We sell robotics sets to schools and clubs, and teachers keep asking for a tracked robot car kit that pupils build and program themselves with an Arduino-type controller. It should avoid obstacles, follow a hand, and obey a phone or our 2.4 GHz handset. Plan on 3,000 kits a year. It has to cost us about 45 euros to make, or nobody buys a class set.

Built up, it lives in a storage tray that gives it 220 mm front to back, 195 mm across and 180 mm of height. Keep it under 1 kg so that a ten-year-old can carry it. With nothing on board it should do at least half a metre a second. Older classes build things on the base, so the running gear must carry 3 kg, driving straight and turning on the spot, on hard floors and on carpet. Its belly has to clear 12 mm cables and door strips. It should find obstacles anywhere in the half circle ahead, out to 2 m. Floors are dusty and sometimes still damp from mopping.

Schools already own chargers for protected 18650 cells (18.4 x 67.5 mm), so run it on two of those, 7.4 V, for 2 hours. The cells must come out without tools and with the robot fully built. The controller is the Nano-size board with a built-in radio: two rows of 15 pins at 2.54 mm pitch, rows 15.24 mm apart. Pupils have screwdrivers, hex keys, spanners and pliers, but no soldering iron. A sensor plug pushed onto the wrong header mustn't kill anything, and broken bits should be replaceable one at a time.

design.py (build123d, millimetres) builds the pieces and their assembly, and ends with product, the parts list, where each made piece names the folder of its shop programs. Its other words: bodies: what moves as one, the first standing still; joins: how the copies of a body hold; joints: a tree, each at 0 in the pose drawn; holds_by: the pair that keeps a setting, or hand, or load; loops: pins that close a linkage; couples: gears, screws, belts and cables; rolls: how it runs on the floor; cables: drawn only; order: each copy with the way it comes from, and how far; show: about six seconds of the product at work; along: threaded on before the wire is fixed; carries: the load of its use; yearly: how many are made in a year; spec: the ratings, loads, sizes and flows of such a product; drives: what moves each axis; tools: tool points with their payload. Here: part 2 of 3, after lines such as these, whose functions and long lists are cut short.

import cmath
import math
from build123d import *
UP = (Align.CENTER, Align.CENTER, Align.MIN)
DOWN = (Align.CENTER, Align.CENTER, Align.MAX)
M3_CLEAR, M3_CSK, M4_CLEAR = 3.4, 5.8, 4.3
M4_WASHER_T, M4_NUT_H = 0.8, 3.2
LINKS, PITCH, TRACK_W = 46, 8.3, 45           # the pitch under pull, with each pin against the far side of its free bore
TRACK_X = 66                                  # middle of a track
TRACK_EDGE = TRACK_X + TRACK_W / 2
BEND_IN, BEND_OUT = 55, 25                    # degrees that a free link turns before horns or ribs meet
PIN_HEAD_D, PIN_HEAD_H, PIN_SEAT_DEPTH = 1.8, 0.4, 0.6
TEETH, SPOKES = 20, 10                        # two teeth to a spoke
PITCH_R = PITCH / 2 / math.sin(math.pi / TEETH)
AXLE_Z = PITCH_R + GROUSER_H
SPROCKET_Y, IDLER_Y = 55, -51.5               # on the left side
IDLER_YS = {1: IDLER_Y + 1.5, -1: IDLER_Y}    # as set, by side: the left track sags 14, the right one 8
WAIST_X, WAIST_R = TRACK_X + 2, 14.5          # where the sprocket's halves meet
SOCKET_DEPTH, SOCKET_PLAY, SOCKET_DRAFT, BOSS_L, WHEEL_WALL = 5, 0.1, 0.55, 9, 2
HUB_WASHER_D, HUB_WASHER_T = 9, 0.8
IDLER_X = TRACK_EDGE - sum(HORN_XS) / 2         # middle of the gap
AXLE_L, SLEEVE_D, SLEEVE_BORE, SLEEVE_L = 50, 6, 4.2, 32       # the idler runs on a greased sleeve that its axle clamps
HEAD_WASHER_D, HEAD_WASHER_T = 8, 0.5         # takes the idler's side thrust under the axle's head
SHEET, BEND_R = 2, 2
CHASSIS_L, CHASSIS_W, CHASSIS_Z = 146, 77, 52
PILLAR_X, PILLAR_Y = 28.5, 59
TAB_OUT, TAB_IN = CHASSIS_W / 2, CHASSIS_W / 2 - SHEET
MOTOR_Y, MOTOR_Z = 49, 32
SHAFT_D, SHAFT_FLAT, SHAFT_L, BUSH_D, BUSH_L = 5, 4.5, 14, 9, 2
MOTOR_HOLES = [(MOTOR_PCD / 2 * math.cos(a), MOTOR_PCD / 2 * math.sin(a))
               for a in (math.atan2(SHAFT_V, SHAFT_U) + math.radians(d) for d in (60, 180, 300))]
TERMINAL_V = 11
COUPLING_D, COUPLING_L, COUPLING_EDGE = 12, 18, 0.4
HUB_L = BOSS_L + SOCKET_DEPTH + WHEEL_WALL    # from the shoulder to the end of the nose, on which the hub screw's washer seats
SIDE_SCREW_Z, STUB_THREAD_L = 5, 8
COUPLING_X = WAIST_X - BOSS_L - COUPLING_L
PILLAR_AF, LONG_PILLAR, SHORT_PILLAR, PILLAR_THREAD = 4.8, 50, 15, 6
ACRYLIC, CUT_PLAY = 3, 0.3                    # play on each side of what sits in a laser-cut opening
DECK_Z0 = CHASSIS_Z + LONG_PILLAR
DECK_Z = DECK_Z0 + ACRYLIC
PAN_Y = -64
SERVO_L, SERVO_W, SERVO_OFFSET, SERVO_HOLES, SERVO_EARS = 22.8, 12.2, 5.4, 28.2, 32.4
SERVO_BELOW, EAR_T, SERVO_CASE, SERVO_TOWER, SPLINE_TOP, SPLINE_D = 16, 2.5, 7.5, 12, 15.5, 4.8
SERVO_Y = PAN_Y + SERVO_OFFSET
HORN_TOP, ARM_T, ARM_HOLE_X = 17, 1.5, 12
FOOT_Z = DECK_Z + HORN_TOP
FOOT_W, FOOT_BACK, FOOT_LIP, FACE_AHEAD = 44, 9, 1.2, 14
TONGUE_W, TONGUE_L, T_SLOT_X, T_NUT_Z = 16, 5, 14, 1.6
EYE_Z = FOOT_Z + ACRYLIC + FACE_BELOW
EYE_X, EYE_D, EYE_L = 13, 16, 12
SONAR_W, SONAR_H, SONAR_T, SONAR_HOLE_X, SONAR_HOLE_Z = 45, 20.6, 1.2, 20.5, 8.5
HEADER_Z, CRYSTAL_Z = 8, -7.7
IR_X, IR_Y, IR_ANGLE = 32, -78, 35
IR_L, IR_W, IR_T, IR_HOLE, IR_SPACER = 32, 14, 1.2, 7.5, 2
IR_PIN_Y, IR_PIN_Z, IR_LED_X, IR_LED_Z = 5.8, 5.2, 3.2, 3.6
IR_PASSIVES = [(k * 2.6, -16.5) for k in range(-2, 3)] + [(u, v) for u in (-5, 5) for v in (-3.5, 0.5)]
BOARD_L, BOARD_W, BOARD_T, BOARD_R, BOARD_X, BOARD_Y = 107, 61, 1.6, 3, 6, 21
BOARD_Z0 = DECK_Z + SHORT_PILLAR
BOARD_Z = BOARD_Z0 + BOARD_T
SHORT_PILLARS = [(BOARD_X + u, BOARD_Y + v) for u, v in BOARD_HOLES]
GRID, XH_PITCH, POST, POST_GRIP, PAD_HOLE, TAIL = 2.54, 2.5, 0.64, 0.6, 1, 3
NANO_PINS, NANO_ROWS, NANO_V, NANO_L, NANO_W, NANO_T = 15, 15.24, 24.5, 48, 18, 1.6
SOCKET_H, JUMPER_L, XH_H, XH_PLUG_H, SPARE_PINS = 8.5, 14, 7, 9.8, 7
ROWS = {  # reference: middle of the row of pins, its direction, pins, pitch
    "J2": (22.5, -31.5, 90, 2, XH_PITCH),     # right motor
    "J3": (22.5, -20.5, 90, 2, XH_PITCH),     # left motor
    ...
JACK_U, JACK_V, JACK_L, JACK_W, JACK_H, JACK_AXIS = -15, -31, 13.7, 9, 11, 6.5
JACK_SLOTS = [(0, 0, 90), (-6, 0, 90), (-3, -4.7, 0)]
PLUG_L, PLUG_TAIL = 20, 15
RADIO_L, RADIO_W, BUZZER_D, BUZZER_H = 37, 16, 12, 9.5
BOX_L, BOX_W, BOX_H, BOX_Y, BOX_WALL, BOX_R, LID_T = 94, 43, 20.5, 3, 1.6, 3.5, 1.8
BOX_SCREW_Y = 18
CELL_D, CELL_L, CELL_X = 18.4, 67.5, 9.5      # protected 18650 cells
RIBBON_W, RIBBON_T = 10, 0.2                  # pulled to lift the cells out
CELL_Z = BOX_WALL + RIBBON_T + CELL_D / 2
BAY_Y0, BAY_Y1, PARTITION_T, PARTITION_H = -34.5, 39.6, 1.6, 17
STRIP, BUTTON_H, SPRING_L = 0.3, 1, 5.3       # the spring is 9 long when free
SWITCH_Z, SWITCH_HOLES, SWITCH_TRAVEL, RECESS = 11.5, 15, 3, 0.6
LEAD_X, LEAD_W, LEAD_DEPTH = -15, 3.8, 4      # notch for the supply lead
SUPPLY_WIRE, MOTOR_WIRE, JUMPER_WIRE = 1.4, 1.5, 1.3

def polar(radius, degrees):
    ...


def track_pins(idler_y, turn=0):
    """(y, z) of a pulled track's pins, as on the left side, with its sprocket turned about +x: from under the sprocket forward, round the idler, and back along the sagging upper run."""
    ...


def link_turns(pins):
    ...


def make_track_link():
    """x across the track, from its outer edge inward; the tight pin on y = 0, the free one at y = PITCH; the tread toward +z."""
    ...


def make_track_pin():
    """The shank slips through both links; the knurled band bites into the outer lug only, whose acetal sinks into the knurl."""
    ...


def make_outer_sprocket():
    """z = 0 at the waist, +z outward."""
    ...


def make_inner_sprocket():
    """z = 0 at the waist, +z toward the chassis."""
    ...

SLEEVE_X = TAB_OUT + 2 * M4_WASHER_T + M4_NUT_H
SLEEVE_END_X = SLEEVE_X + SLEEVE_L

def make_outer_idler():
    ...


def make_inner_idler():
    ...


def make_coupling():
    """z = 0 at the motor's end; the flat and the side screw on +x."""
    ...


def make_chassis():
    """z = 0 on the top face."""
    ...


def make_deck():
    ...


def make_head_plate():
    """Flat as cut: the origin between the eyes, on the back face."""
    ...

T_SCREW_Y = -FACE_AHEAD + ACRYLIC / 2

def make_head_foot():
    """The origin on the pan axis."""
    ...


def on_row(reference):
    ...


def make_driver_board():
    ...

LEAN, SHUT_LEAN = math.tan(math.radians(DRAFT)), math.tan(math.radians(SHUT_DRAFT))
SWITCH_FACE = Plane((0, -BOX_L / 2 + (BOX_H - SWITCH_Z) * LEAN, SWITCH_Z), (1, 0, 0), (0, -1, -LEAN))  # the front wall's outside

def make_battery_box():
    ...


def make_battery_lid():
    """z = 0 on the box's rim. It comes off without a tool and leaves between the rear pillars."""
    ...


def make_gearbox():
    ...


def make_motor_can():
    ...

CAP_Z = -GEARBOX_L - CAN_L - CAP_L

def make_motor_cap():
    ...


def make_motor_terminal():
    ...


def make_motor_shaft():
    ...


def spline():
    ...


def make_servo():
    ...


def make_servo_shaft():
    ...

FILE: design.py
def make_servo_horn():
    with BuildPart() as horn:
        with BuildSketch(Plane.XY.offset(HORN_TOP)):
            Circle(3.5)
            with GridLocations(2 * ARM_HOLE_X + 4, 0, 2, 1):
                Circle(2.2)
            make_hull()
            with GridLocations(ARM_HOLE_X, 0, 3, 1):
                Circle(1.1, mode=Mode.SUBTRACT)
        extrude(amount=-ARM_T)
        with BuildSketch(Plane.XY.offset(SPLINE_TOP)):
            Circle(3.5)
            add(spline(), mode=Mode.SUBTRACT)
        extrude(amount=SERVO_TOWER + 0.4 - SPLINE_TOP)
    return horn.part


# Bought: ultrasonic module HC-SR04. z = 0 on the board's front face.

def make_sonar_board():
    with BuildPart() as board:
        with BuildSketch():
            RectangleRounded(SONAR_W, SONAR_H, 0.5)
            with GridLocations(2 * SONAR_HOLE_X, 2 * SONAR_HOLE_Z, 2, 2):
                Circle(0.9, mode=Mode.SUBTRACT)
            with Locations((0, HEADER_Z)), GridLocations(XH_PITCH, 0, 4, 1):
                Circle(PAD_HOLE / 2, mode=Mode.SUBTRACT)
        extrude(amount=-SONAR_T)
    return board.part


def make_sonar_can():
    with BuildPart() as can:
        Cylinder(EYE_D / 2, EYE_L, align=UP)
        fillet(can.edges().sort_by(Axis.Z)[-1], 0.5)
        with Locations((0, 0, EYE_L)):
            Hole(EYE_D / 2 - 1.5, 1.5)
    return can.part


def make_sonar_mesh():
    with BuildPart() as mesh:
        Cylinder(EYE_D / 2 - 1.5, 0.5, align=UP)
        with Locations(*[(u, v, 0.2) for u in range(-6, 7) for v in range(-6, 7) if math.hypot(u, v) < EYE_D / 2 - 2]):  # the weave
            Box(0.6, 0.6, 0.3, align=UP, mode=Mode.SUBTRACT)
    return mesh.part


def make_crystal():
    with BuildPart() as crystal:
        with BuildSketch():
            SlotOverall(10.4, 3.8)
        extrude(amount=3.2)
        fillet(crystal.edges().group_by(Axis.Z)[-1], 0.4)
    return crystal.part


def make_small_chip():
    """An SO-8 package with its leads."""
    with BuildPart() as chip:
        Box(4.9, 3.9, 1.6, align=UP)
        with GridLocations(1.27, 0, 4, 1):
            Box(0.4, 6, 0.7, align=UP)
    return chip.part


# Bought: infrared module FC-51. The origin is under its screw hole; it looks toward -y.

def make_ir_board():
    with BuildPart() as board:
        with BuildSketch():
            with Locations((0, IR_HOLE)):
                Rectangle(IR_W, IR_L, align=(Align.CENTER, Align.MAX))
            Circle(1.6, mode=Mode.SUBTRACT)
        extrude(amount=IR_T)
    return board.part


def make_trimmer():
    with BuildPart() as trimmer:
        Box(6.8, 6.8, 4.8, align=UP)
        with Locations((0, 0, 4.8)):
            Hole(1.6, 0.8)
    return trimmer.part


def make_trimmer_rotor():
    with BuildPart() as rotor:
        Cylinder(1.6, 0.9, align=UP)
        with Locations((0, 0, 0.9)), PolarLocations(0, 2, 45, 180):
            Box(2.4, 0.5, 0.5, align=DOWN, mode=Mode.SUBTRACT)
    return rotor.part


def make_chip_resistor():
    with BuildPart() as resistor:
        Box(1.25, 2, 0.6, align=UP)
    return resistor.part


def make_diode():
    """A 5 mm diode that looks toward -y, on leads bent down to z = 0."""
    axis_z = IR_LED_Z - IR_T
    with BuildPart() as diode:
        with BuildSketch(Plane.XY.offset(axis_z)):
            with BuildLine():
                Polyline((0, -8.6), (0, 0), (2.9, 0), (2.9, -1), (2.5, -1), (2.5, -6.1))
                RadiusArc((2.5, -6.1), (0, -8.6), 2.5)
            make_face()
        revolve(axis=Axis((0, 0, axis_z), (0, 1, 0)))
        with GridLocations(GRID, 0, 2, 1):
            with Locations((0, 1.25, axis_z)):
                Box(0.5, 2.5, 0.5)
            with Locations((0, 2.25, 0)):
                Box(0.5, 0.5, axis_z, align=UP)
    return diode.part


def make_angle_header():
    """Three posts bent toward +y."""
    rise = IR_PIN_Z - IR_T
    with BuildPart() as header:
        Box(3 * GRID, GRID, GRID, align=UP)
        with GridLocations(GRID, 0, 3, 1):
            Box(POST, POST, rise, align=UP)
            with Locations((0, -POST / 2, rise)):
                Box(POST, 8, POST, align=(Align.CENTER, Align.MIN, Align.CENTER))
    return header.part


# Bought: connectors. z = 0 on the board; the row of pins lies along x.

def posts(count, pitch, above, below=TAIL, size=POST):
    with BuildPart() as row:
        with Locations((0, 0, -below)), GridLocations(pitch, 0, count, 1):
            Box(size, size, above + below, align=UP)
    return row.part


def header_strip(count):
    with BuildPart() as strip:
        with BuildSketch(), GridLocations(GRID, 0, count, 1):
            Rectangle(GRID, GRID - 0.8)
            Rectangle(GRID - 0.8, GRID)
        extrude(amount=GRID)
    return strip.part


def make_pin_header():
    with BuildPart() as header:
        add(header_strip(3))
        add(posts(3, GRID, SOCKET_H))
    return header.part


def make_spare_strip():
    with BuildPart() as strip:
        add(header_strip(SPARE_PINS))
        add(posts(SPARE_PINS, GRID, SOCKET_H, size=POST_GRIP), mode=Mode.SUBTRACT)
    return strip.part


def make_spare_post():
    return posts(1, GRID, SOCKET_H)


def make_jumper_plug():
    with BuildPart() as plug:
        Box(3 * GRID, GRID, JUMPER_L, align=UP)
        add(posts(3, GRID, 7, size=POST_GRIP), mode=Mode.SUBTRACT)
        with GridLocations(GRID, GRID, 2, 2):  # seams between the three ways
            Box(0.3, 0.5, JUMPER_L, align=UP, mode=Mode.SUBTRACT)
        with Locations((0, -GRID / 2, 8.5)), GridLocations(GRID, 0, 3, 1):  # latch windows
            Box(1.4, 1, 2, mode=Mode.SUBTRACT)
    return plug.part


def socket_strip(count):
    with BuildPart() as strip:
        Box(count * GRID + 0.4, GRID, SOCKET_H, align=UP)
        add(posts(count, GRID, 0))
        with Locations((0, 0, SOCKET_H)):
            add(posts(count, GRID, 0, 6.5, POST_GRIP), mode=Mode.SUBTRACT)
    return strip.part


def make_controller_socket():
    return socket_strip(NANO_PINS)


def make_radio_socket():
    return socket_strip(4)


def xh_socket(count):
    """JST XH, 2.5 mm pitch; pin 1 lies toward -x, and the two slots are its key."""
    length = (count - 1) * XH_PITCH + 4.9
    with BuildPart() as socket:
        with Locations((0, -0.5, 0)):
            Box(length, 5.75, XH_H, align=UP)
        with Locations((0, -0.5, 2)):
            Box(length - 1.6, 4.15, XH_H, align=UP, mode=Mode.SUBTRACT)
        with Locations((0, 2, 3)), GridLocations(length - 3.9, 0, 2, 1):
            Box(1.2, 1, XH_H, align=UP, mode=Mode.SUBTRACT)
        with Locations((0, -3, 0)), GridLocations(XH_PITCH, 0, count, 1):  # windows at the foot
            Box(1, 2, 1.2, align=UP, mode=Mode.SUBTRACT)
        add(posts(count, XH_PITCH, 6.5))
    return socket.part


def xh_plug(count):
    length = (count - 1) * XH_PITCH + 4.9
    with BuildPart() as plug:
        with Locations((0, -0.5, 2)):
            Box(length - 1.6, 4.19, XH_PLUG_H - 2, align=UP)  # 0.04 tight in its socket
        with Locations((0, -0.5, XH_PLUG_H)):
            Box(length, 4.15, 0.8, align=DOWN)
        with Locations((0, 1.9, 3.5)), GridLocations(length - 3.9, 0, 2, 1):
            Box(0.9, 0.8, XH_PLUG_H - 3.5, align=UP)
        add(posts(count, XH_PITCH, 7), mode=Mode.SUBTRACT)
    return plug.part


def make_motor_socket():
    return xh_socket(2)


def make_motor_plug():
    return xh_plug(2)


def make_sonar_socket():
    return xh_socket(4)


def make_sonar_plug():
    return xh_plug(4)


def make_spare_socket():
    return xh_socket(5)


def make_terminal_block():
    with BuildPart() as block:
        with BuildSketch(Plane.YZ):
            Polygon((-3.1, 0), (3.1, 0), (3.1, 5.5), (2, 8.5), (-2, 8.5), (-3.1, 5.5), align=None)
        extrude(amount=2.8, both=True)
        add(posts(2, GRID, 0))
        with GridLocations(GRID, 0, 2, 1):
            with Locations((0, 0, 8.5)):
                Hole(1, 1.5)
            with Locations((0, -3.1, 2.8)):
                Box(1.8, 6, 2.4, mode=Mode.SUBTRACT)
    return block.part


def make_buzzer():
    with BuildPart() as buzzer:
        Cylinder(BUZZER_D / 2, BUZZER_H, align=UP)
        add(posts(2, ROWS["BZ1"][4], 0))
        with Locations((0, 0, BUZZER_H)):
            Hole(1, 2)
    return buzzer.part


def make_buzzer_seal():
    """The peel-off film that the buzzer comes with."""
    with BuildPart() as seal:
        with BuildSketch():
            Circle(BUZZER_D / 2 - 0.5)
            with Locations((BUZZER_D / 2, 0)):
                SlotOverall(6, 4)
        extrude(amount=0.2)
    return seal.part


def make_remote_receiver():
    with BuildPart() as receiver:
        with Locations((0, 0, 3)):
            Box(6.4, 3.4, 7.4, align=UP)
        fillet(receiver.edges().filter_by(Axis.Y), 0.6)
        with Locations(Plane((0, -1.7, 7), (1, 0, 0), (0, -1, 0))):  # the lens, behind a cross in the shield
            Hole(2.4, 0.5)
            with Locations((0, 0, -0.7)):
                Sphere(2.1)
            with PolarLocations(0, 2, 45, 180):
                Box(5.6, 0.6, 2)
        add(posts(3, GRID, 3.6))
    return receiver.part


def make_power_jack():
    """5.5 x 2.1 jack; the origin at its centre pin's leg, the mouth toward -x."""
    with BuildPart() as jack:
        with BuildSketch(Plane.YZ):
            Rectangle(JACK_W, JACK_AXIS, align=(Align.CENTER, Align.MIN))
            with Locations((0, JACK_AXIS)):
                Circle(JACK_W / 2 - 0.4)
        extrude(amount=-JACK_L)
        with Locations((-JACK_L, 0, 0)):
            Box(3.5, JACK_W, JACK_H, align=(Align.MIN, Align.CENTER, Align.MIN))
        with BuildSketch(Plane.YZ.offset(-JACK_L)), Locations((0, JACK_AXIS)):
            Circle(2.75)
            Circle(1.05, mode=Mode.SUBTRACT)
        extrude(amount=10, mode=Mode.SUBTRACT)
        for u, v, angle in JACK_SLOTS:
            with Locations(Location((u, v, -TAIL), angle)):
                Box(2, 0.6, TAIL + 5 * (v != 0) + 1, align=UP)
    return jack.part


def make_power_plug():
    """5.5 x 2.1 plug; z = 0 at the jack's mouth."""
    with BuildPart() as plug:
        with BuildSketch(Plane.XZ):
            Polygon((1.05, 0), (1.05, -9.5), (2.45, -9.5), (2.75, -9.2), (2.75, 0), (4, 0), (4.5, 1), (4.5, PLUG_L - 2), (3.8, PLUG_L),
                    (2.6, PLUG_L + PLUG_TAIL), (0, PLUG_L + PLUG_TAIL), (0, 0), align=None)
            with Locations((2.2, PLUG_L + PLUG_TAIL / 2)), GridLocations(0, 3, 1, 4):  # strain relief
                Rectangle(3, 1.2, align=(Align.MIN, Align.CENTER), mode=Mode.SUBTRACT)
        revolve(axis=Axis.Z)
    return plug.part


# Bought: RF-Nano controller and Bluetooth module. z = 0 under each board.

NANO_SHIFT = -2.5  # the board's middle, from that of its pins
NANO_PASSIVES = [(-4, -17.5), (0, -17.5), (4, -17.5), (4.5, -13.5), (4.5, -10), (-4, -6.5), (0, -6.5), (4, -6.5), (-4.5, 11.5), (4.5, 11.5)]


def make_controller():
    with BuildPart() as board:
        with Locations((0, NANO_SHIFT)):
            Box(NANO_W, NANO_L, NANO_T, align=UP)
        with GridLocations(NANO_ROWS, 0, 2, 1):
            add(posts(NANO_PINS, GRID, NANO_T), rotation=(0, 0, 90), mode=Mode.SUBTRACT)
        with GridLocations(NANO_ROWS, (NANO_PINS + 1) * GRID, 2, 2):
            Hole(0.7)
    return board.part


def module_strip(count):
    with BuildPart() as strip:
        with Locations((0, 0, -GRID)):
            add(header_strip(count))
        add(posts(count, GRID, 0), mode=Mode.SUBTRACT)
    return strip.part


def module_posts(count, board):
    """The posts of a module's header, with their solder on the board's top."""
    with BuildPart() as row:
        add(posts(count, GRID, board + 1.6, GRID + 6))
        with Locations((0, 0, board)), GridLocations(GRID, 0, count, 1):
            Cone(0.95, 0.5, 0.9, align=UP)
    return row.part


def make_controller_strip():
    return module_strip(NANO_PINS)


def make_controller_posts():
    return module_posts(NANO_PINS, NANO_T)


def make_usb_socket():
    with BuildPart() as usb:
        with BuildSketch(Plane.XZ), Locations((0, 1.6)):
            RectangleRounded(8.9, 3.2, 1.3)  # USB-C
        extrude(amount=7.4)
        with BuildSketch(Plane.XZ), Locations((0, 1.6)):
            RectangleRounded(8.3, 2.6, 1.1)
            Rectangle(6.6, 0.7, mode=Mode.SUBTRACT)
        extrude(amount=6, mode=Mode.SUBTRACT)
    return usb.part


def make_square_chip():
    with BuildPart() as chip:
        Box(5, 5, 0.9, align=UP)
    return chip.part


def make_reset_button():
    with BuildPart() as button:
        Box(6, 3.5, 1.8, align=UP)
        Box(2.8, 1.4, 2.5, align=UP)
    return button.part


def make_controller_crystal():
    with BuildPart() as crystal:
        Box(2.5, 3.2, 0.8, align=UP)
        fillet(crystal.edges().filter_by(Axis.Z), 0.3)
    return crystal.part


def make_radio_carrier():
    """The origin under its row of pins, which lies along y."""
    with BuildPart() as board:
        with Locations((-2.5, 0)):
            Box(RADIO_L, RADIO_W, 1.2, align=(Align.MIN, Align.CENTER, Align.MIN))
        add(posts(4, GRID, 1.2), rotation=(0, 0, 90), mode=Mode.SUBTRACT)
    return board.part


def make_radio_board():
    with BuildPart() as board:
        Box(27, 13, 0.8, align=UP)
        with Locations((-3, 0)), GridLocations(1.5, 13, 13, 2):  # half holes by which it is soldered to its carrier
            Hole(0.4)
    return board.part


def make_radio_wrap():
    """Clear shrink sleeve over the module, short of its pins and its aerial."""
    with BuildPart() as wrap:
        with BuildSketch(Plane.YZ.offset(3)):
            for film, mode in ((0.2, Mode.ADD), (0, Mode.SUBTRACT)):
                half = [(RADIO_W / 2 + film, -film), (RADIO_W / 2 + film, 1.5 + film), (5 + film, 3 + film)]
                Polygon(*half, *[(-y, z) for y, z in reversed(half)], align=None, mode=mode)
        extrude(amount=25)
    return wrap.part


def make_radio_chip():
    with BuildPart() as chip:
        Box(7.5, 9, 1, align=UP)
    return chip.part


def make_radio_strip():
    return module_strip(4)


def make_radio_posts():
    return module_posts(4, 1.2)


# Bought: cells, clip-on contacts, cable tie, pull ribbon and the slide switch.

def make_cell():
    with BuildPart() as cell:
        Cylinder(CELL_D / 2, CELL_L - 1.2, align=UP)
        chamfer(cell.edges().filter_by(GeomType.CIRCLE), 0.4)
        Cylinder(3.3, CELL_L, align=UP)
    return cell.part


def contact(spring):
    """A clip over a partition whose face is y = 0, with a button or a conical spring toward +y."""
    foot = CELL_Z - 4.5
    lean = 0.16 * (PARTITION_H - foot) / PARTITION_H
    with BuildPart() as clip:
        with BuildSketch(Plane.YZ):
            Polygon((lean, foot), (STRIP, foot), (STRIP, PARTITION_H + STRIP), (-PARTITION_T - STRIP, PARTITION_H + STRIP), (-PARTITION_T - STRIP, foot),
                    (-PARTITION_T - lean, foot), (-PARTITION_T, PARTITION_H), (0, PARTITION_H), align=None)
        extrude(amount=4.5, both=True)
        with BuildSketch(Plane.XY.offset(CELL_Z)):
            if spring:  # the envelope of its coils
                Polygon((3.4, STRIP), (4, STRIP), (2.6, STRIP + SPRING_L), (2, STRIP + SPRING_L), align=None)
            else:
                Polygon((0, STRIP), (3, STRIP), (2, STRIP + BUTTON_H), (0, STRIP + BUTTON_H), align=None)
        revolve(axis=Axis((0, 0, CELL_Z), (0, 1, 0)))
    return clip.part


def make_plus_contact():
    return contact(spring=False)


def make_minus_contact():
    return contact(spring=True)


def make_bridge_contact():
    with BuildPart() as bridge:
        with Locations((CELL_X, 0)):
            add(contact(spring=True))
        with Locations((-CELL_X, 0)):
            add(contact(spring=False))
        with Locations((0, STRIP, PARTITION_H - 4)):
            Box(2 * CELL_X, STRIP / 2, 4, align=(Align.CENTER, Align.MAX, Align.MIN))
    return bridge.part


def make_cable_tie():
    """Drawn tight round the supply lead, which runs along z; its head lies toward -y."""
    with BuildPart() as tie:
        with BuildSketch():
            SlotOverall(2 * SUPPLY_WIRE + 2, SUPPLY_WIRE + 2)
            SlotOverall(2 * SUPPLY_WIRE + 0.1, SUPPLY_WIRE + 0.1, mode=Mode.SUBTRACT)
        extrude(amount=-2.5)
        with Locations((0, -SUPPLY_WIRE, 0)):
            Box(4.4, 3.5, 4, align=(Align.CENTER, Align.MAX, Align.MAX))
    return tie.part


def make_pull_ribbon():
    """Stuck to the right wall, led under both cells and folded back over them."""
    low, high = BOX_WALL + RIBBON_T / 2, CELL_Z + (CELL_D + RIBBON_T) / 2
    wall, fold = BOX_WALL + RIBBON_T / 2 - BOX_W / 2, CELL_X + (CELL_D + RIBBON_T) / 2
    with BuildPart() as band:
        with BuildSketch(Plane.XZ):
            with BuildLine():
                FilletPolyline(*[(wall + (BOX_H - z) * LEAN, z) for z in (high, low)], (fold, low), (fold, high), (-CELL_X / 2, high), radius=8)
            trace(line_width=RIBBON_T)
        extrude(amount=RIBBON_W / 2, both=True)
    return band.part


def make_switch():
    """z = 0 on its flange's face."""
    with BuildPart() as switch:
        Box(19.5, 5.8, 1, align=DOWN)
        Box(11.6, 5.8, 5, align=DOWN)
        with GridLocations(3, 0, 3, 1):
            Box(0.5, 1.5, 7, align=DOWN)
        Box(3 + SWITCH_TRAVEL, 3.1, 3, align=DOWN, mode=Mode.SUBTRACT)
        with GridLocations(SWITCH_HOLES, 0, 2, 1):
            Hole(1, 1)
    return switch.part


def make_switch_slider():
    with BuildPart() as slider:
        Box(3, 3, 5.9)
    return slider.part


# Bought: fasteners. A screw's origin is under its head.

def screw(d, length, head_d, head_h, socket=0):
    with BuildPart() as part:
        Cylinder(d / 2, length, align=DOWN)
        chamfer(part.edges().sort_by(Axis.Z)[0], 0.12 * d)
        Cylinder(head_d / 2, head_h, align=UP)
        fillet(part.edges().sort_by(Axis.Z)[-1], head_h * (0.1 if socket else 0.55))
        with BuildSketch(Plane.XY.offset(head_h)):
            if socket:
                RegularPolygon(socket / 2, 6, major_radius=False)
            else:
                Rectangle(0.5 * head_d, 0.2 * d)
                Rectangle(0.2 * d, 0.5 * head_d)
        extrude(amount=-0.55 * head_h, mode=Mode.SUBTRACT)
    return part.part


def pan_screw(d, length):
    return screw(d, length, *{1.6: (3.2, 1.3), 2: (4, 1.6), 3: (5.6, 2.4)}[d])


def countersunk_screw(length):
    """M3; the origin is on top of its head."""
    with BuildPart() as part:
        with BuildSketch(Plane.XZ):
            Polygon((0, 0), (2.75, 0), (2.75, -0.15), (1.5, -1.4), (1.5, 0.3 - length), (1.2, -length), (0, -length), align=None)
        revolve(axis=Axis.Z)
        with PolarLocations(0, 2, 0, 180):
            Box(2.8, 0.6, 1, align=DOWN, mode=Mode.SUBTRACT)
    return part.part


def make_motor_screw():
    return countersunk_screw(6)


def make_box_screw():
    return countersunk_screw(10)


def nut(d, across, height):
    with BuildPart() as part:
        with BuildSketch():
            RegularPolygon(across / 2, 6, major_radius=False)
            Circle(d / 2, mode=Mode.SUBTRACT)
        extrude(amount=height)
    return part.part


def lock_nut():
    """ISO 10511 M3."""
    with BuildPart() as part:
        add(nut(3, 5.5, 2.4))
        with Locations((0, 0, 2.4)):
            Cone(2.6, 2.2, 1.6, align=UP)
        Cylinder(1.5, 4, align=UP, mode=Mode.SUBTRACT)
    return part.part


def pillar(length):
    with BuildPart() as part:
        with BuildSketch():
            RegularPolygon(PILLAR_AF / 2, 6, major_radius=False)
        extrude(amount=length)
        with Locations(Plane.XY, Plane.XY.offset(length).rotated((180, 0, 0))):
            Cylinder(1.5, PILLAR_THREAD, align=UP, mode=Mode.SUBTRACT)
            Cylinder(1.25, PILLAR_THREAD + 2, align=UP, mode=Mode.SUBTRACT)
    return part.part


def make_long_pillar():
    return pillar(LONG_PILLAR)


def make_short_pillar():
    return pillar(SHORT_PILLAR)


def washer(bore, outside, thickness):
    with BuildPart() as part:
        Cylinder(outside / 2, thickness, align=UP)
        Hole(bore / 2)
    return part.part


# Places

SIDE = {1: Location(), -1: Rot(0, 0, 180)}  # left, right
SIDES = list(SIDE.values())
FLIP = Rot(180, 0, 0)
PINS = {side: track_pins(y) for side, y in IDLER_YS.items()}
LINK_TURNS = {side: link_turns(pins) for side, pins in PINS.items()}
LINK_PLACES = [s * Location((TRACK_EDGE, *p), (turn, 0, 180))  # a link's tight pin is the second of its two
               for side, s in SIDE.items() for p, turn in zip(PINS[side][1:] + PINS[side][:1], LINK_TURNS[side])]
IDLERS = [s * Pos(0, IDLER_YS[side]) for side, s in SIDE.items()]
MOTOR = Location(Plane.YZ.offset(TAB_IN)) * Pos(MOTOR_Y, MOTOR_Z)
PILLARS = [(i * PILLAR_X, j * PILLAR_Y) for i in (-1, 1) for j in (-1, 1)]
BOX = Pos(0, BOX_Y, CHASSIS_Z)
SWITCH = BOX * Location(SWITCH_FACE)
NOTCH = BOX * Location(Plane((LEAD_X, BOX_WALL - BOX_L / 2, BOX_H - LEAD_DEPTH + 0.9), (1, 0, 0), (0, -1, 0)))
BOARD = Pos(BOARD_X, BOARD_Y, BOARD_Z)
JACK = BOARD * Pos(JACK_U, JACK_V)
NANO = BOARD * Pos(0, NANO_V, SOCKET_H + GRID)
RADIO = BOARD * Pos(*ROWS["J8"][:2], SOCKET_H + GRID)
SERVO = Pos(0, PAN_Y, DECK_Z)
SONAR = Pos(0, PAN_Y - FACE_AHEAD + ACRYLIC, EYE_Z) * Rot(90, 0, 0)
POWER_PLUG = JACK * Pos(-JACK_L, 0, JACK_AXIS) * Rot(0, -90, 0)
SONAR_SOCKET = SONAR * Pos(0, HEADER_Z, -SONAR_T) * Rot(0, 180, 0)
IRS = [Pos(i * IR_X, IR_Y, DECK_Z + IR_SPACER) * Rot(0, 0, i * IR_ANGLE) for i in (-1, 1)]  # right, left
IR_PLUG = Pos(0, IR_PIN_Y + 2, IR_PIN_Z) * Rot(-90, 0, 0)
IR_DIODE_Y = IR_HOLE - IR_L - 0.6


def outward(x, y=0):
    """On a left wheel's axis, with z outward and x down."""
    return Location(Plane((x, y, AXLE_Z), (0, 0, -1), (1, 0, 0)))


def inward(x, y=0):
    return outward(x, y) * FLIP


def on_board(reference):
    return BOARD * on_row(reference)


if __name__ == "__main__":
    link, track_pin, coupling = make_track_link(), make_track_pin(), make_coupling()
    outer_sprocket, inner_sprocket, outer_idler, inner_idler = make_outer_sprocket(), make_inner_sprocket(), make_outer_idler(), make_inner_idler()
    long_pillar, short_pillar = make_long_pillar(), make_short_pillar()
    gearbox, can, cap, terminal, shaft = make_gearbox(), make_motor_can(), make_motor_cap(), make_motor_terminal(), make_motor_shaft()
    cell, small_chip, square_chip, resistor, diode = make_cell(), make_small_chip(), make_square_chip(), make_chip_resistor(), make_diode()
    sonar_can, sonar_mesh, sonar_socket, sonar_plug = make_sonar_can(), make_sonar_mesh(), make_sonar_socket(), make_sonar_plug()
    ir_board, trimmer, trimmer_rotor, angle_header = make_ir_board(), make_trimmer(), make_trimmer_rotor(), make_angle_header()
    pin_header, jumper_plug, motor_socket, motor_plug = make_pin_header(), make_jumper_plug(), make_motor_socket(), make_motor_plug()
    spare_strip, spare_post, radio_chip = make_spare_strip(), make_spare_post(), make_radio_chip()
    controller_socket, controller_strip, controller_posts = make_controller_socket(), make_controller_strip(), make_controller_posts()
    m3x6, m3x8, m3x12, m2x3, m2x6, m2x8, m1_6x8 = (pan_screw(*size) for size in ((3, 6), (3, 8), (3, 12), (2, 3), (2, 6), (2, 8), (1.6, 8)))
    motor_screw, side_screw, hub_screw, axle = make_motor_screw(), screw(3, 6, 5.5, 3, 2.5), screw(3, 8, 5.5, 3, 2.5), screw(4, AXLE_L, 7, 4, 3)
    box_screw, axle_sleeve, head_washer = make_box_screw(), washer(SLEEVE_BORE, SLEEVE_D, SLEEVE_L), washer(M4_CLEAR, HEAD_WASHER_D, HEAD_WASHER_T)
    m4_nut, m3_nut, m2_nut, m1_6_nut = nut(4, 7, M4_NUT_H), lock_nut(), nut(2, 4, 1.6), nut(1.6, 3.2, 1.3)
    m4_washer, m3_washer, spacer = washer(M4_CLEAR, 9, M4_WASHER_T), washer(3.2, HUB_WASHER_D, HUB_WASHER_T), washer(3.2, 6, IR_SPACER)
    sonar_holes = [Pos(i * SONAR_HOLE_X, j * SONAR_HOLE_Z) for i in (-1, 1) for j in (-1, 1)]
    servo_holes = [Pos(0, SERVO_Y + j * SERVO_HOLES / 2) for j in (-1, 1)]
    hub_x = WAIST_X + SOCKET_DEPTH + WHEEL_WALL

    assembly = Compound(children=[
        Pos(0, 0, CHASSIS_Z) * make_chassis(),  # Chassis-1
        *[s * MOTOR * gearbox for s in SIDES],  # Gearbox
        *[s * MOTOR * can for s in SIDES],  # Motor can
        *[s * MOTOR * cap for s in SIDES],  # Motor cap
        *[s * MOTOR * Pos(i * TERMINAL_V, 0, CAP_Z) * terminal for s in SIDES for i in (-1, 1)],  # Motor terminal
        *[s * outward(TAB_IN, SPROCKET_Y) * shaft for s in SIDES],  # Motor shaft
        *[s * MOTOR * Pos(u, v, SHEET) * motor_screw for s in SIDES for u, v in MOTOR_HOLES],  # Motor screw
        *[s * outward(COUPLING_X, SPROCKET_Y) * coupling for s in SIDES],  # Coupling
        *[s * outward(COUPLING_X + SIDE_SCREW_Z, SPROCKET_Y) * Pos(SHAFT_FLAT - SHAFT_D / 2 + 6, 0) * Rot(0, 90, 0) * side_screw for s in SIDES],  # Side screw
        *[s * inward(WAIST_X, SPROCKET_Y) * inner_sprocket for s in SIDES],  # Inner sprocket
        *[s * outward(WAIST_X, SPROCKET_Y) * outer_sprocket for s in SIDES],  # Outer sprocket
        *[s * outward(hub_x, SPROCKET_Y) * m3_washer for s in SIDES],  # Hub washer
        *[s * outward(hub_x + HUB_WASHER_T, SPROCKET_Y) * hub_screw for s in SIDES],  # Hub screw
        *[s * outward(IDLER_X) * outer_idler for s in IDLERS],  # Outer idler
        *[s * inward(IDLER_X) * inner_idler for s in IDLERS],  # Inner idler
        *[s * outward(SLEEVE_END_X + HEAD_WASHER_T) * axle for s in IDLERS],  # Axle
        *[s * outward(SLEEVE_END_X) * head_washer for s in IDLERS],  # Head washer
        *[s * outward(SLEEVE_X) * axle_sleeve for s in IDLERS],  # Axle sleeve
        *[s * inward(SLEEVE_X) * m4_washer for s in IDLERS],  # Thrust washer
        *[s * p * m4_washer for s in IDLERS for p in (outward(TAB_OUT), inward(TAB_IN))],  # Axle washer
        *[s * p * Pos(0, 0, M4_WASHER_T) * m4_nut for s in IDLERS for p in (outward(TAB_OUT), inward(TAB_IN))],  # Axle nut
        *[p * link for p in LINK_PLACES],  # Track link
        *[p * Pos(PIN_SEAT_DEPTH, 0) * Rot(0, -90, 0) * track_pin for p in LINK_PLACES],  # Track pin
        *[Pos(*p, CHASSIS_Z) * long_pillar for p in PILLARS],  # Long pillar
        *[Pos(*p, CHASSIS_Z - SHEET) * FLIP * m3x6 for p in PILLARS],  # Chassis screw
        BOX * make_battery_box(),  # Battery box-1
        *[BOX * Pos(0, j * BOX_SCREW_Y, BOX_WALL) * box_screw for j in (-1, 1)],  # Box screw
        *[BOX * Pos(0, j * BOX_SCREW_Y, -SHEET) * FLIP * m3_nut for j in (-1, 1)],  # Box nut
        SWITCH * Pos(0, 0, -BOX_WALL) * make_switch(),  # Switch-1
        SWITCH * Pos(-SWITCH_TRAVEL / 2, 0, -BOX_WALL) * make_switch_slider(),  # Switch slider-1
        *[SWITCH * Pos(i * SWITCH_HOLES / 2, 0, -RECESS) * m2x3 for i in (-1, 1)],  # Switch screw

        BOX * Pos(-CELL_X, BAY_Y0) * make_plus_contact(),  # Plus contact-1
        BOX * Pos(CELL_X, BAY_Y0) * make_minus_contact(),  # Minus contact-1
        BOX * Pos(0, BAY_Y1) * Rot(0, 0, 180) * make_bridge_contact(),  # Bridge contact-1
        BOX * Pos(-CELL_X, BAY_Y0 + STRIP + BUTTON_H + CELL_L, CELL_Z) * Rot(90, 0, 0) * cell,  # Cell-1
        BOX * Pos(CELL_X, BAY_Y1 - STRIP - BUTTON_H - CELL_L, CELL_Z) * Rot(-90, 0, 0) * cell,  # Cell-2
        BOX * Pos(0, 0, BOX_H) * make_battery_lid(),  # Battery lid-1
        NOTCH * Pos(0, 0, -0.2) * make_cable_tie(),  # Cable tie-1
        BOX * make_pull_ribbon(),  # Pull ribbon-1
        Pos(0, 0, DECK_Z0) * make_deck(),  # Deck-1
        *[Pos(*p, DECK_Z) * m3x8 for p in PILLARS],  # Deck screw
        *[Pos(*p, DECK_Z) * short_pillar for p in SHORT_PILLARS],  # Short pillar
        *[Pos(*p, DECK_Z0) * FLIP * m3x8 for p in SHORT_PILLARS],  # Pillar screw
        *[Pos(*p, BOARD_Z) * m3x6 for p in SHORT_PILLARS],  # Board screw
        Pos(BOARD_X, BOARD_Y, BOARD_Z0) * make_driver_board(),  # Driver board-1
        JACK * make_power_jack(),  # Power jack-1
        POWER_PLUG * make_power_plug(),  # Power plug-1
        *[on_board(r) * motor_socket for r in ("J2", "J3")],  # Motor socket
        *[on_board(r) * motor_plug for r in ("J2", "J3")],  # Motor plug
        on_board("J4") * sonar_socket,  # Sonar port-1
        *[p * sonar_plug for p in (on_board("J4"), SONAR_SOCKET)],  # Sonar plug
        *[on_board(r) * pin_header for r in ("J5", "J6", "J7")],  # Pin header
        *[on_board(r) * Pos(0, 0, GRID) * jumper_plug for r in ("J5", "J6", "J7")],  # Jumper plug
        *[p * IR_PLUG * jumper_plug for p in IRS],  # Jumper plug
        on_board("J9") * make_spare_socket(),  # Spare socket-1
        on_board("J10") * spare_strip,  # Ground strip-1
        *[on_board("J10") * Pos((k - SPARE_PINS // 2) * GRID, 0) * spare_post for k in range(SPARE_PINS)],  # Ground post
        on_board("J11") * spare_strip,  # Supply strip-1
        *[on_board("J11") * Pos((k - SPARE_PINS // 2) * GRID, 0) * spare_post for k in range(SPARE_PINS)],  # Supply post
        on_board("J12") * make_terminal_block(),  # Terminal block-1
        on_board("BZ1") * make_buzzer(),  # Buzzer-1
        on_board("BZ1") * Pos(0, 0, BUZZER_H) * Rot(0, 0, -30) * make_buzzer_seal(),  # Buzzer seal-1
        on_board("U3") * make_remote_receiver(),  # Remote receiver-1
        *[on_board(r) * controller_socket for r in ("A1 left", "A1 right")],  # Controller socket
        NANO * make_controller(),  # Controller-1
        *[NANO * Pos(i * NANO_ROWS / 2, 0) * Rot(0, 0, 90) * controller_strip for i in (1, -1)],  # Controller strip
        *[NANO * Pos(i * NANO_ROWS / 2, 0) * Rot(0, 0, 90) * controller_posts for i in (1, -1)],  # Controller posts
        NANO * Pos(0, NANO_SHIFT + NANO_L / 2 + 1, NANO_T) * make_usb_socket(),  # USB socket-1
        *[NANO * Pos(0, v, NANO_T) * Rot(0, 0, turn) * square_chip for v, turn in ((6, 45), (-12, 0))],  # Controller chip
        NANO * Pos(0, -2, NANO_T) * make_reset_button(),  # Reset button-1
        NANO * Pos(-4.5, -12, NANO_T) * make_controller_crystal(),  # Controller crystal-1
        *[NANO * Pos(u, v, NANO_T) * resistor for u, v in NANO_PASSIVES],  # Controller resistor
        on_board("J8") * make_radio_socket(),  # Radio socket-1
        RADIO * make_radio_carrier(),  # Radio carrier-1
        RADIO * Rot(0, 0, 90) * make_radio_strip(),  # Radio strip-1
        RADIO * Rot(0, 0, 90) * make_radio_posts(),  # Radio posts-1
        RADIO * Pos(20, 0, 1.2) * make_radio_board(),  # Radio board-1
        *[RADIO * Pos(u, 0, 2) * radio_chip for u in (12, 21)],  # Radio chip
        RADIO * make_radio_wrap(),  # Radio wrap-1
        *[p * Pos(0, 0, -IR_SPACER) * spacer for p in IRS],  # Spacer
        *[p * ir_board for p in IRS],  # Infrared board
        *[p * Pos(-3.4, -9, IR_T) * trimmer for p in IRS],  # Trimmer
        *[p * Pos(-3.4, -9, IR_T + 4) * trimmer_rotor for p in IRS],  # Trimmer rotor
        *[p * Pos(3.4, -9.5, IR_T) * small_chip for p in IRS],  # Comparator
        *[p * Pos(u, v, IR_T) * resistor for p in IRS for u, v in IR_PASSIVES],  # Chip resistor
        *[p * Pos(-IR_LED_X, IR_DIODE_Y, IR_T) * diode for p in IRS],  # Photodiode
        *[p * Pos(IR_LED_X, IR_DIODE_Y, IR_T) * diode for p in IRS],  # Emitter
        *[p * Pos(0, IR_PIN_Y, IR_T) * angle_header for p in IRS],  # Angle header
        *[p * Pos(0, 0, IR_T) * m3x12 for p in IRS],  # Infrared screw
        *[p * Pos(0, 0, -IR_SPACER - ACRYLIC) * FLIP * m3_nut for p in IRS],  # Infrared nut
        SERVO * make_servo(),  # Servo-1
        SERVO * make_servo_shaft(),  # Servo shaft-1
        *[p * Pos(0, 0, DECK_Z + EAR_T) * m2x8 for p in servo_holes],  # Servo screw
        *[p * Pos(0, 0, DECK_Z0) * FLIP * Rot(0, 0, 90) * m2_nut for p in servo_holes],  # Servo nut
        SERVO * make_servo_horn(),  # Servo horn-1
        SERVO * Pos(0, 0, HORN_TOP) * m2x6,  # Horn screw-1
        Pos(0, PAN_Y, FOOT_Z) * make_head_foot(),  # Head foot-1
        *[Pos(i * ARM_HOLE_X, PAN_Y, FOOT_Z - ARM_T) * FLIP * m2x8 for i in (-1, 1)],  # Foot screw
        *[Pos(i * ARM_HOLE_X, PAN_Y, FOOT_Z + ACRYLIC) * m2_nut for i in (-1, 1)],  # Foot nut
        SONAR * make_head_plate(),  # Head plate-1
        *[Pos(i * T_SLOT_X, PAN_Y + T_SCREW_Y, FOOT_Z) * FLIP * m2x8 for i in (-1, 1)],  # Plate screw
        *[Pos(i * T_SLOT_X, PAN_Y + T_SCREW_Y, FOOT_Z + ACRYLIC + T_NUT_Z) * Rot(0, 0, 90) * m2_nut for i in (-1, 1)],  # Plate nut
        SONAR * make_sonar_board(),  # Sonar board-1
        *[SONAR * Pos(i * EYE_X, 0) * sonar_can for i in (-1, 1)],  # Sonar can
        *[SONAR * Pos(i * EYE_X, 0, EYE_L - 1.5) * sonar_mesh for i in (-1, 1)],  # Sonar mesh
        SONAR * Pos(0, CRYSTAL_Z) * make_crystal(),  # Crystal-1
        *[SONAR * Pos(i * EYE_X, -2, -SONAR_T) * FLIP * small_chip for i in (-1, 0, 1)],  # Sonar chip
        SONAR_SOCKET * sonar_socket,  # Sonar socket-1
        *[SONAR * p * Pos(0, 0, ACRYLIC) * m1_6x8 for p in sonar_holes],  # Sonar screw
        *[SONAR * p * Pos(0, 0, -SONAR_T) * FLIP * m1_6_nut for p in sonar_holes],  # Sonar nut
    ])


def copies(name, first, last=None):
    return [f"{name}-{k}" for k in range(first, (last or first) + 1)]


def made(name, material, finish, **more):
    return {name: {"folder": name.lower().replace(" ", "_"), "material": material, "finish": finish, **more}}


def bought(name, material, finish, grams=None, **more):
    return {"bought": name, "material": material, "finish": finish, **({"grams": grams} if grams else {}), **more}


def thread(d, pitch, start, end, male=False):
    return {"male": male, "d": d, "pitch": pitch, "from": list(start), "to": list(end)}


def put(names, way, travel):
    return {"put": names, "from": list(way), "travel": travel}


GEARMOTOR = "DC gear motor 33GB-520, 12 V 350 rpm, 1.5 A stalled, ratio 18.7"
MICRO_SERVO = "micro servo SG90, 5 V 0.85 A"
SONAR_MODULE = "ultrasonic sensor module HC-SR04 with XH socket, 5 V 15 mA"
IR_MODULE = "infrared obstacle sensor module FC-51, 5 V 20 mA"
CONTROLLER = "controller module RF-Nano (ATmega328P with 2.4 GHz radio), 5 V 50 mA"
BLUETOOTH = "Bluetooth module HC-06, 5 V 40 mA"
BUZZER = "active buzzer 12 mm, 5 V 30 mA"
SLIDE_SWITCH = "slide switch SPDT, flange with two M2 holes 15 apart, 30 V DC 3 A"
BLACK, WHITE, TIN = "black plastic", "white plastic", "nickel"

PIECES = {
    **made("Chassis", "aluminium 5052-H32", "#1c1d21 anodised aluminium"),
    **made("Track link", "acetal (POM)", "#18181b plastic"),
    **made("Track pin", "stainless steel 304", "blackened steel"),
    **made("Outer sprocket", "ABS", "#707a8c plastic"),
    **made("Inner sprocket", "ABS", "#707a8c plastic"),
    **made("Outer idler", "ABS", "#707a8c plastic"),
    **made("Inner idler", "ABS", "#18181b plastic"),
    **made("Coupling", "aluminium 6061-T6", "aluminium", threads=[
        thread(3, 0.5, (0, 0, COUPLING_L + HUB_L), (0, 0, COUPLING_L + HUB_L - STUB_THREAD_L)), thread(3, 0.5, (COUPLING_D / 2, 0, SIDE_SCREW_Z), (SHAFT_D / 2, 0, SIDE_SCREW_Z))]),
    **made("Deck", "acrylic", "#111114 plastic"),
    **made("Head plate", "acrylic", "#111114 plastic"),
    **made("Head foot", "acrylic", "#111114 plastic"),
    **made("Battery box", "ABS", BLACK),
    **made("Battery lid", "ABS", BLACK),
    **made("Driver board", "FR4", BLACK),
    "Gearbox": bought(GEARMOTOR, "zinc", "#9a9da0 zinc", 38, threads=[thread(3, 0.5, (u, v, 0), (u, v, -5.5)) for u, v in MOTOR_HOLES]),
    "Motor can": bought(GEARMOTOR, "steel", "zinc steel", 54),
    "Motor cap": bought(GEARMOTOR, "PA6-GF30", BLACK, 4),
    "Motor terminal": bought(GEARMOTOR, "brass", TIN),
    "Motor shaft": bought(GEARMOTOR, "steel", "steel", 4),
    "Servo": bought(MICRO_SERVO, "PC", "#1f3fc4 plastic", 8.7),
    "Servo shaft": bought(MICRO_SERVO, "acetal (POM)", WHITE, 0.3, threads=[thread(2, 0.4, (0, 0, SPLINE_TOP), (0, 0, SPLINE_TOP - 5.5))]),
    "Servo horn": bought("two-armed servo horn, 20-tooth spline", "PA6", WHITE),
    "Sonar board": bought(SONAR_MODULE, "FR4", "#14508c plastic", 3),
    "Sonar can": bought(SONAR_MODULE, "aluminium", "aluminium", 2),
    "Sonar mesh": bought(SONAR_MODULE, "steel", "#2c2c30 paint", 0.1),
    "Crystal": bought(SONAR_MODULE, "steel", TIN, 0.5),
    "Sonar chip": bought(SONAR_MODULE, "epoxy", BLACK),
    "Sonar socket": bought(SONAR_MODULE, "PA6", WHITE),
    "Infrared board": bought(IR_MODULE, "FR4", "#1668a8 plastic"),
    "Trimmer": bought(IR_MODULE, "PA6", "#2a94e4 plastic"),
    "Trimmer rotor": bought(IR_MODULE, "PA6", "light grey plastic"),
    "Comparator": bought(IR_MODULE, "epoxy", BLACK),
    "Chip resistor": bought(IR_MODULE, "ceramic", "light grey plastic"),
    "Photodiode": bought(IR_MODULE, "epoxy", BLACK),
    "Emitter": bought(IR_MODULE, "epoxy", "clear"),
    "Angle header": bought(IR_MODULE, "PA6", BLACK),
    "Controller": bought(CONTROLLER, "FR4", "#3c3d40 plastic", 3.5),
    "Controller strip": bought(CONTROLLER, "PA6", BLACK),
    "Controller posts": bought(CONTROLLER, "brass", TIN),
    "USB socket": bought(CONTROLLER, "steel", TIN),
    "Controller chip": bought(CONTROLLER, "epoxy", BLACK),
    "Reset button": bought(CONTROLLER, "PA6", WHITE),
    "Controller crystal": bought(CONTROLLER, "steel", "brass"),
    "Controller resistor": bought(CONTROLLER, "ceramic", "light grey plastic"),
    "Radio carrier": bought(BLUETOOTH, "FR4", "#a9cbe2 plastic"),
    "Radio strip": bought(BLUETOOTH, "PA6", BLACK),
    "Radio posts": bought(BLUETOOTH, "brass", TIN),
    "Radio board": bought(BLUETOOTH, "FR4", "#9dbba6 plastic"),
    "Radio chip": bought(BLUETOOTH, "epoxy", "#9a9ca2 plastic"),
    "Radio wrap": bought(BLUETOOTH, "PVC", "clear"),
    "Power jack": bought("barrel jack DC-005, 5.5 x 2.1, 3 A", "PA6", BLACK),
    "Power plug": bought("barrel plug 5.5 x 2.1, 3 A, moulded on its lead", "PVC", "#26262a plastic"),
    "Motor socket": bought("socket JST B2B-XH-A, 3 A", "PA6", WHITE),
    "Motor plug": bought("plug JST XHP-2, 3 A", "PA6", WHITE),
    "Sonar port": bought("socket JST B4B-XH-A", "PA6", WHITE),
    "Sonar plug": bought("plug JST XHP-4", "PA6", WHITE),
    "Spare socket": bought("socket JST B5B-XH-A", "PA6", WHITE),
    "Pin header": bought("pin header 1 x 3, 2.54 pitch", "PA6", BLACK),
    "Jumper plug": bought("jumper plug 1 x 3, 2.54 pitch", "PA6", BLACK),
    "Ground strip": bought("black pin header 1 x 7, 2.54 pitch", "PA6", BLACK),
    "Ground post": bought("black pin header 1 x 7, 2.54 pitch", "brass", TIN),
    "Supply strip": bought("red pin header 1 x 7, 2.54 pitch", "PA6", "red plastic"),
    "Supply post": bought("red pin header 1 x 7, 2.54 pitch", "brass", TIN),
    "Controller socket": bought("socket strip 1 x 15, 2.54 pitch", "PA6", BLACK),
    "Radio socket": bought("socket strip 1 x 4, 2.54 pitch", "PA6", BLACK),
    "Terminal block": bought("terminal block, 2 ways, 2.54 pitch, 6 A", "PA6", "#8fd6a0 plastic"),
    "Buzzer": bought(BUZZER, "PA6", BLACK),
    "Buzzer seal": bought(BUZZER, "PET", WHITE),
    "Remote receiver": bought("infrared receiver VS1838B, 38 kHz", "epoxy", TIN),
    "Cell": bought("CELL 18650 lithium-ion, 3.7 V 2600 mAh, with protection circuit and PTC thermistor", "steel", "#2f5fb0 plastic", 46),
    "Plus contact": bought("clip-on battery contact with button", "spring steel", TIN, flexible=True),
    "Minus contact": bought("clip-on battery contact with coil spring", "spring steel", TIN, flexible=True),
    "Bridge contact": bought("clip-on dual battery contact with coil spring and button", "spring steel", TIN, flexible=True),
    "Switch": bought(SLIDE_SWITCH, "steel", TIN, 1.2, threads=[thread(2, 0.4, (i * SWITCH_HOLES / 2, 0, 0), (i * SWITCH_HOLES / 2, 0, -1)) for i in (-1, 1)]),
    "Switch slider": bought(SLIDE_SWITCH, "PA6", BLACK),
    **{name: bought(f"hexagon standoff M3 x {length}, tapped at both ends", "brass", "brass",
                    threads=[thread(3, 0.5, (0, 0, 0), (0, 0, PILLAR_THREAD)), thread(3, 0.5, (0, 0, length), (0, 0, length - PILLAR_THREAD))])
       for name, length in (("Long pillar", LONG_PILLAR), ("Short pillar", SHORT_PILLAR))},
    "Axle sleeve": bought(f"round spacer {SLEEVE_BORE} x {SLEEVE_D} x {SLEEVE_L}, nickel-plated", "brass", TIN),
    "Spacer": bought("nylon spacer 3.2 x 6 x 2", "PA6", BLACK),
    "Motor screw": bought("countersunk screw ISO 7046 M3x6", "steel", "zinc steel", threads=[thread(3, 0.5, (0, 0, -1.65), (0, 0, -6), male=True)]),
    "Box screw": bought("countersunk screw ISO 7046 M3x10", "steel", "zinc steel", threads=[thread(3, 0.5, (0, 0, -1.65), (0, 0, -10), male=True)]),
    "Hub washer": bought("large washer ISO 7093 M3", "steel", "zinc steel"),
    "Head washer": bought("small washer ISO 7092 M4", "steel", "zinc steel"),
    "Cable tie": bought("cable tie 2.5 mm, the supply lead's strain relief", "PA6", BLACK),
    "Pull ribbon": bought("battery pull ribbon, woven polyester 10 x 0.2, one end self-adhesive", "fabric", "red fabric", flexible=True),
    "Switch screw": {"bought": "ISO7045 M2x3", "finish": "blackened steel"},
    # Motor, side and hub screws are bought with a nylon locking patch, which the standards' names leave out
    **{name: {"bought": size, "finish": "zinc steel"} for size, names in {
        "ISO4762 M3x6": ["Side screw"], "ISO4762 M3x8": ["Hub screw"], "ISO4762 M4x50": ["Axle"],
        "ISO7045 M3x6": ["Chassis screw", "Board screw"], "ISO7045 M3x8": ["Deck screw", "Pillar screw"], "ISO7045 M3x12": ["Infrared screw"],
        "ISO7045 M2x6": ["Horn screw"], "ISO7045 M2x8": ["Servo screw", "Foot screw", "Plate screw"], "ISO7045 M1.6x8": ["Sonar screw"],
        "ISO4032 M4": ["Axle nut"], "ISO10511 M3": ["Box nut", "Infrared nut"], "ISO4032 M2": ["Servo nut", "Foot nut", "Plate nut"], "ISO4032 M1.6": ["Sonar nut"],
        "ISO7089 M4": ["Axle washer", "Thrust washer"]}.items() for name in names},
}

SONAR_PARTS = ["Sonar board-1", *copies("Sonar can", 1, 2), *copies("Sonar mesh", 1, 2), "Crystal-1", *copies("Sonar chip", 1, 3), "Sonar socket-1"]
CONTROLLER_PARTS = ["Controller-1", *copies("Controller strip", 1, 2), *copies("Controller posts", 1, 2), "USB socket-1", *copies("Controller chip", 1, 2), "Reset button-1",
                    "Controller crystal-1", *copies("Controller resistor", 1, len(NANO_PASSIVES))]
RADIO_PARTS = ["Radio carrier-1", "Radio strip-1", "Radio posts-1", "Radio board-1", *copies("Radio chip", 1, 2), "Radio wrap-1"]
SOLDERED = ["Power jack-1", *copies("Motor socket", 1, 2), "Sonar port-1", *copies("Pin header", 1, 3), "Spare socket-1", "Terminal block-1", "Buzzer-1",
            "Remote receiver-1", *copies("Controller socket", 1, 2), "Radio socket-1"]
HANDS = [(1, "left", 1), (2, "right", -1)]  # copy number, name, side in x
X, Y, Z = Vector(1, 0, 0), Vector(0, 1, 0), Vector(0, 0, 1)


def ir_parts(k):
    passives = copies("Chip resistor", (k - 1) * len(IR_PASSIVES) + 1, k * len(IR_PASSIVES))
    return [f"{name}-{k}" for name in ("Infrared board", "Trimmer", "Trimmer rotor", "Comparator", "Photodiode", "Emitter", "Angle header")] + passives


def track_copies(name, k):
    return copies(name, (k - 1) * LINKS + 1, k * LINKS)


def drive_steps(k, hand, side):
    out = X * side
    motor = [f"{name}-{k}" for name in ("Gearbox", "Motor can", "Motor cap", "Motor shaft")] + copies("Motor terminal", 2 * k - 1, 2 * k)
    return [
        {"put": motor, "path": [list(out * -15), [0, 0, -45]]},
        put(copies("Motor screw", 3 * k - 2, 3 * k), out, 10),
        put(copies("Coupling", k), out, 15), put(copies("Side screw", k), -Z, 10),
        put(copies("Inner sprocket", k), out, 25), put(copies("Outer sprocket", k), out, 20),
        put(copies("Hub washer", k), out, 20), put(copies("Hub screw", k), out, 25),
        {"group": f"{hand} idler", "steps": [
            {"put": copies("Outer idler", k)}, put(copies("Inner idler", k), -out, 10), put(copies("Axle sleeve", k), -out, 35),
            put(copies("Head washer", k), out, 15), put(copies("Axle", k), out, 65), put(copies("Thrust washer", k), -out, 20), put(copies("Axle nut", 2 * k - 1), -out, 20), put(copies("Axle washer", 2 * k - 1), -out, 20)]},
        put([f"@{hand} idler"], out, 20),
        put(copies("Axle washer", 2 * k), -out, 12), put(copies("Axle nut", 2 * k), -out, 12),
    ]


CLOSING_LINK = 6  # in the lower run; it is swung in under its neighbour's bar
SEATED_LINKS = {1: 45, -1: 36}  # by side: the link that stays on the sprocket for the next half turn forward


def track_point(side, n):
    y, z = PINS[side][n % LINKS]
    return [side * TRACK_X, side * y, z]


def track_steps(k, side):
    links, steps = track_copies("Track link", k), []
    for n in ((CLOSING_LINK - i) % LINKS for i in range(1, LINKS)):
        y, z = polar(1, LINK_TURNS[side][n] + 90)
        steps.append(put([links[n]], (0, side * y, z), 12))
    y, z = polar(14, 50)
    steps.append({"put": [links[CLOSING_LINK]], "turn": {"at": track_point(side, CLOSING_LINK + 1), "axis": [side, 0, 0], "angle": 50}, "path": [[0, side * y, z], [side * 50, 0, 0]]})
    return [*steps, put(track_copies("Track pin", k), X * side, 50)]


def track_tree(side):
    """Each link but the seated link, with the neighbour that carries it and the pin between them."""
    root = SEATED_LINKS[side]
    ahead = [((root + i) % LINKS, (root + i - 1) % LINKS, root + i) for i in range(1, LINKS // 2 + 1)]
    return ahead + [((root - i) % LINKS, (root - i + 1) % LINKS, root - i + 1) for i in range(1, LINKS // 2)]


def link_range(side, n, on):
    way = 1 if n == (on + 1) % LINKS else -1
    drawn = (LINK_TURNS[side][n] - LINK_TURNS[side][on] + 180) % 360 - 180
    return sorted(round(way * limit - drawn, 1) for limit in (-BEND_IN, BEND_OUT))


def track_joints(hand, side):
    root = SEATED_LINKS[side]
    return [{"name": f"{hand} track", "type": "hinge", "on": "frame", "moves": f"{hand} link {root + 1}", "at": [side * TRACK_X, side * SPROCKET_Y, AXLE_Z], "axis": [1, 0, 0], "range": [0, 180], "limp": True},
            *[{"name": f"{hand} link {n + 1}", "type": "hinge", "on": f"{hand} link {on + 1}", "moves": f"{hand} link {n + 1}", "at": track_point(side, pin), "axis": [side, 0, 0],
               "range": link_range(side, n, on), "limp": True} for n, on, pin in track_tree(side)]]


def track_loop(hand, side):
    last = (SEATED_LINKS[side] + LINKS // 2) % LINKS
    return {"between": [f"{hand} link {last + 1}", f"{hand} link {(last + 1) % LINKS + 1}"], "at": track_point(side, last + 1), "axis": [1, 0, 0]}


IDLER_RATIO = math.atan(PITCH / 2 / PITCH_R) / (math.pi / TEETH)


def driven(turn):
    """The links' hinges and the idlers with both sprockets turned forward by so many degrees."""
    move = {}
    for _, hand, side in HANDS:
        pins = track_pins(IDLER_YS[side], side * turn)
        swing = [now - drawn for now, drawn in zip(link_turns(pins), LINK_TURNS[side])]
        move |= {f"{hand} sprocket": turn, f"{hand} idler": round(turn * IDLER_RATIO, 2)}
        move |= {f"{hand} link {n + 1}": round((swing[n] - swing[on] + 180) % 360 - 180, 3) for n, on, _ in track_tree(side)}
    return move


def run(turns, seconds):
    return [{"move": driven(turn), "seconds": seconds / len(turns), "steady": True} for turn in turns]


RUN = [4.5 * k for k in range(37)]

ORDER = [
    {"put": ["Chassis-1"]},
    {"group": "battery box", "steps": [
        {"put": ["Battery box-1"]},
        {"put": ["Switch-1", "Switch slider-1"], "path": [[0, 3.5, 0], [0, 0, 20]]}, put(copies("Switch screw", 1, 2), -Y, 8),
        put(["Plus contact-1", "Minus contact-1", "Bridge contact-1"], Z, 20), put(["Cable tie-1"], Z, 12), put(["Pull ribbon-1"], Z, 25)]},
    put(["@battery box"], Z, 10), put(copies("Box screw", 1, 2), Z, 30), put(copies("Box nut", 1, 2), -Z, 10),
    put(copies("Long pillar", 1, 4), Z, 10), put(copies("Chassis screw", 1, 4), -Z, 40),
    *[step for hand in HANDS for step in drive_steps(*hand)],
    # A track is pinned up in a jig and wrapped on, and only its closing pin is pressed on the robot; here its links are laid one by one
    *[step for k, _, side in HANDS for step in track_steps(k, side)],
    {"group": "deck", "steps": [
        {"put": ["Deck-1"]}, put(copies("Short pillar", 1, 4), Z, 10), put(copies("Pillar screw", 1, 4), -Z, 10),
        put(["Servo-1", "Servo shaft-1"], Z, 25), put(copies("Servo screw", 1, 2), Z, 20), put(copies("Servo nut", 1, 2), -Z, 20),  # held end-on by an open spanner
        put(copies("Spacer", 1, 2), Z, 10), put(ir_parts(1), Z, 10), put(ir_parts(2), Z, 10),
        put(copies("Infrared screw", 1, 2), Z, 20), put(copies("Infrared nut", 1, 2), -Z, 10)]},
    put(["@deck"], Z, 30), put(copies("Deck screw", 1, 4), Z, 25),
    {"group": "driver board", "steps": [
        {"put": ["Driver board-1"]}, put([*SOLDERED, "Buzzer seal-1"], Z, 15),
        put(["Ground strip-1", *copies("Ground post", 1, SPARE_PINS)], Z, 15), put(["Supply strip-1", *copies("Supply post", 1, SPARE_PINS)], Z, 15)]},
    put(["@driver board"], Z, 15), put(copies("Board screw", 1, 4), Z, 20),
    put(CONTROLLER_PARTS, Z, 15), put(RADIO_PARTS, Z, 15),
    {"group": "head", "steps": [
        {"put": ["Head foot-1"]}, put(["Servo horn-1"], -Z, 10), put(copies("Foot screw", 1, 2), -Z, 15), put(copies("Foot nut", 1, 2), Z, 10),
        {"group": "face", "steps": [
            {"put": ["Head plate-1"]}, put(SONAR_PARTS, Y, 15), put(copies("Sonar screw", 1, 4), -Y, 20), put(copies("Sonar nut", 1, 4), Y, 15)]},
        put(["@face"], Z, 15), put(copies("Plate nut", 1, 2), -Y, 15), put(copies("Plate screw", 1, 2), -Z, 15)]},
    put(["@head"], Z, 15), put(["Horn screw-1"], Z, 50),
    put(["Sonar plug-2"], Y, 10), put(["Sonar plug-1", *copies("Motor plug", 1, 2), *copies("Jumper plug", 1, 3)], Z, 20),
    *[{"put": [f"Jumper plug-{k}"], "from": list(Y.rotate(Axis.Z, i * IR_ANGLE)), "travel": 7} for k, i in ((4, -1), (5, 1))],
    put(["Power plug-1"], -X, 15),
    *[{"put": [name], "path": [[0, 0, lift], [0, 125, 0]]} for name, lift in (("Cell-1", 20), ("Cell-2", 20), ("Battery lid-1", 15))],  # from the rear, with the deck on
]


def wire(d, colour, points, first, last, body="frame"):
    """One wire, with its directions at both ends; it starts on the body named."""
    points = [Vector(p) for p in points]
    ways = [first, *[((b - a).normalized() + (c - b).normalized()).normalized() for a, b, c in zip(points, points[1:], points[2:])], last]
    return {"d": d, "finish": f"{colour} plastic",
            "through": [["frame" if k else body, [round(v, 2) for v in p], [round(v, 3) for v in way]] for k, (p, way) in enumerate(zip(points, ways))]}


def arch(start, end, rise):
    """A half circle that stands over two places, so much above the second."""
    foot = end + Z * rise
    half = (Vector(start.X, start.Y, foot.Z) - foot) / 2
    return [foot + half + half * across + Z * (half.length * up) for across, up in (polar(1, degrees) for degrees in range(0, 181 if rise else 180, 45))]
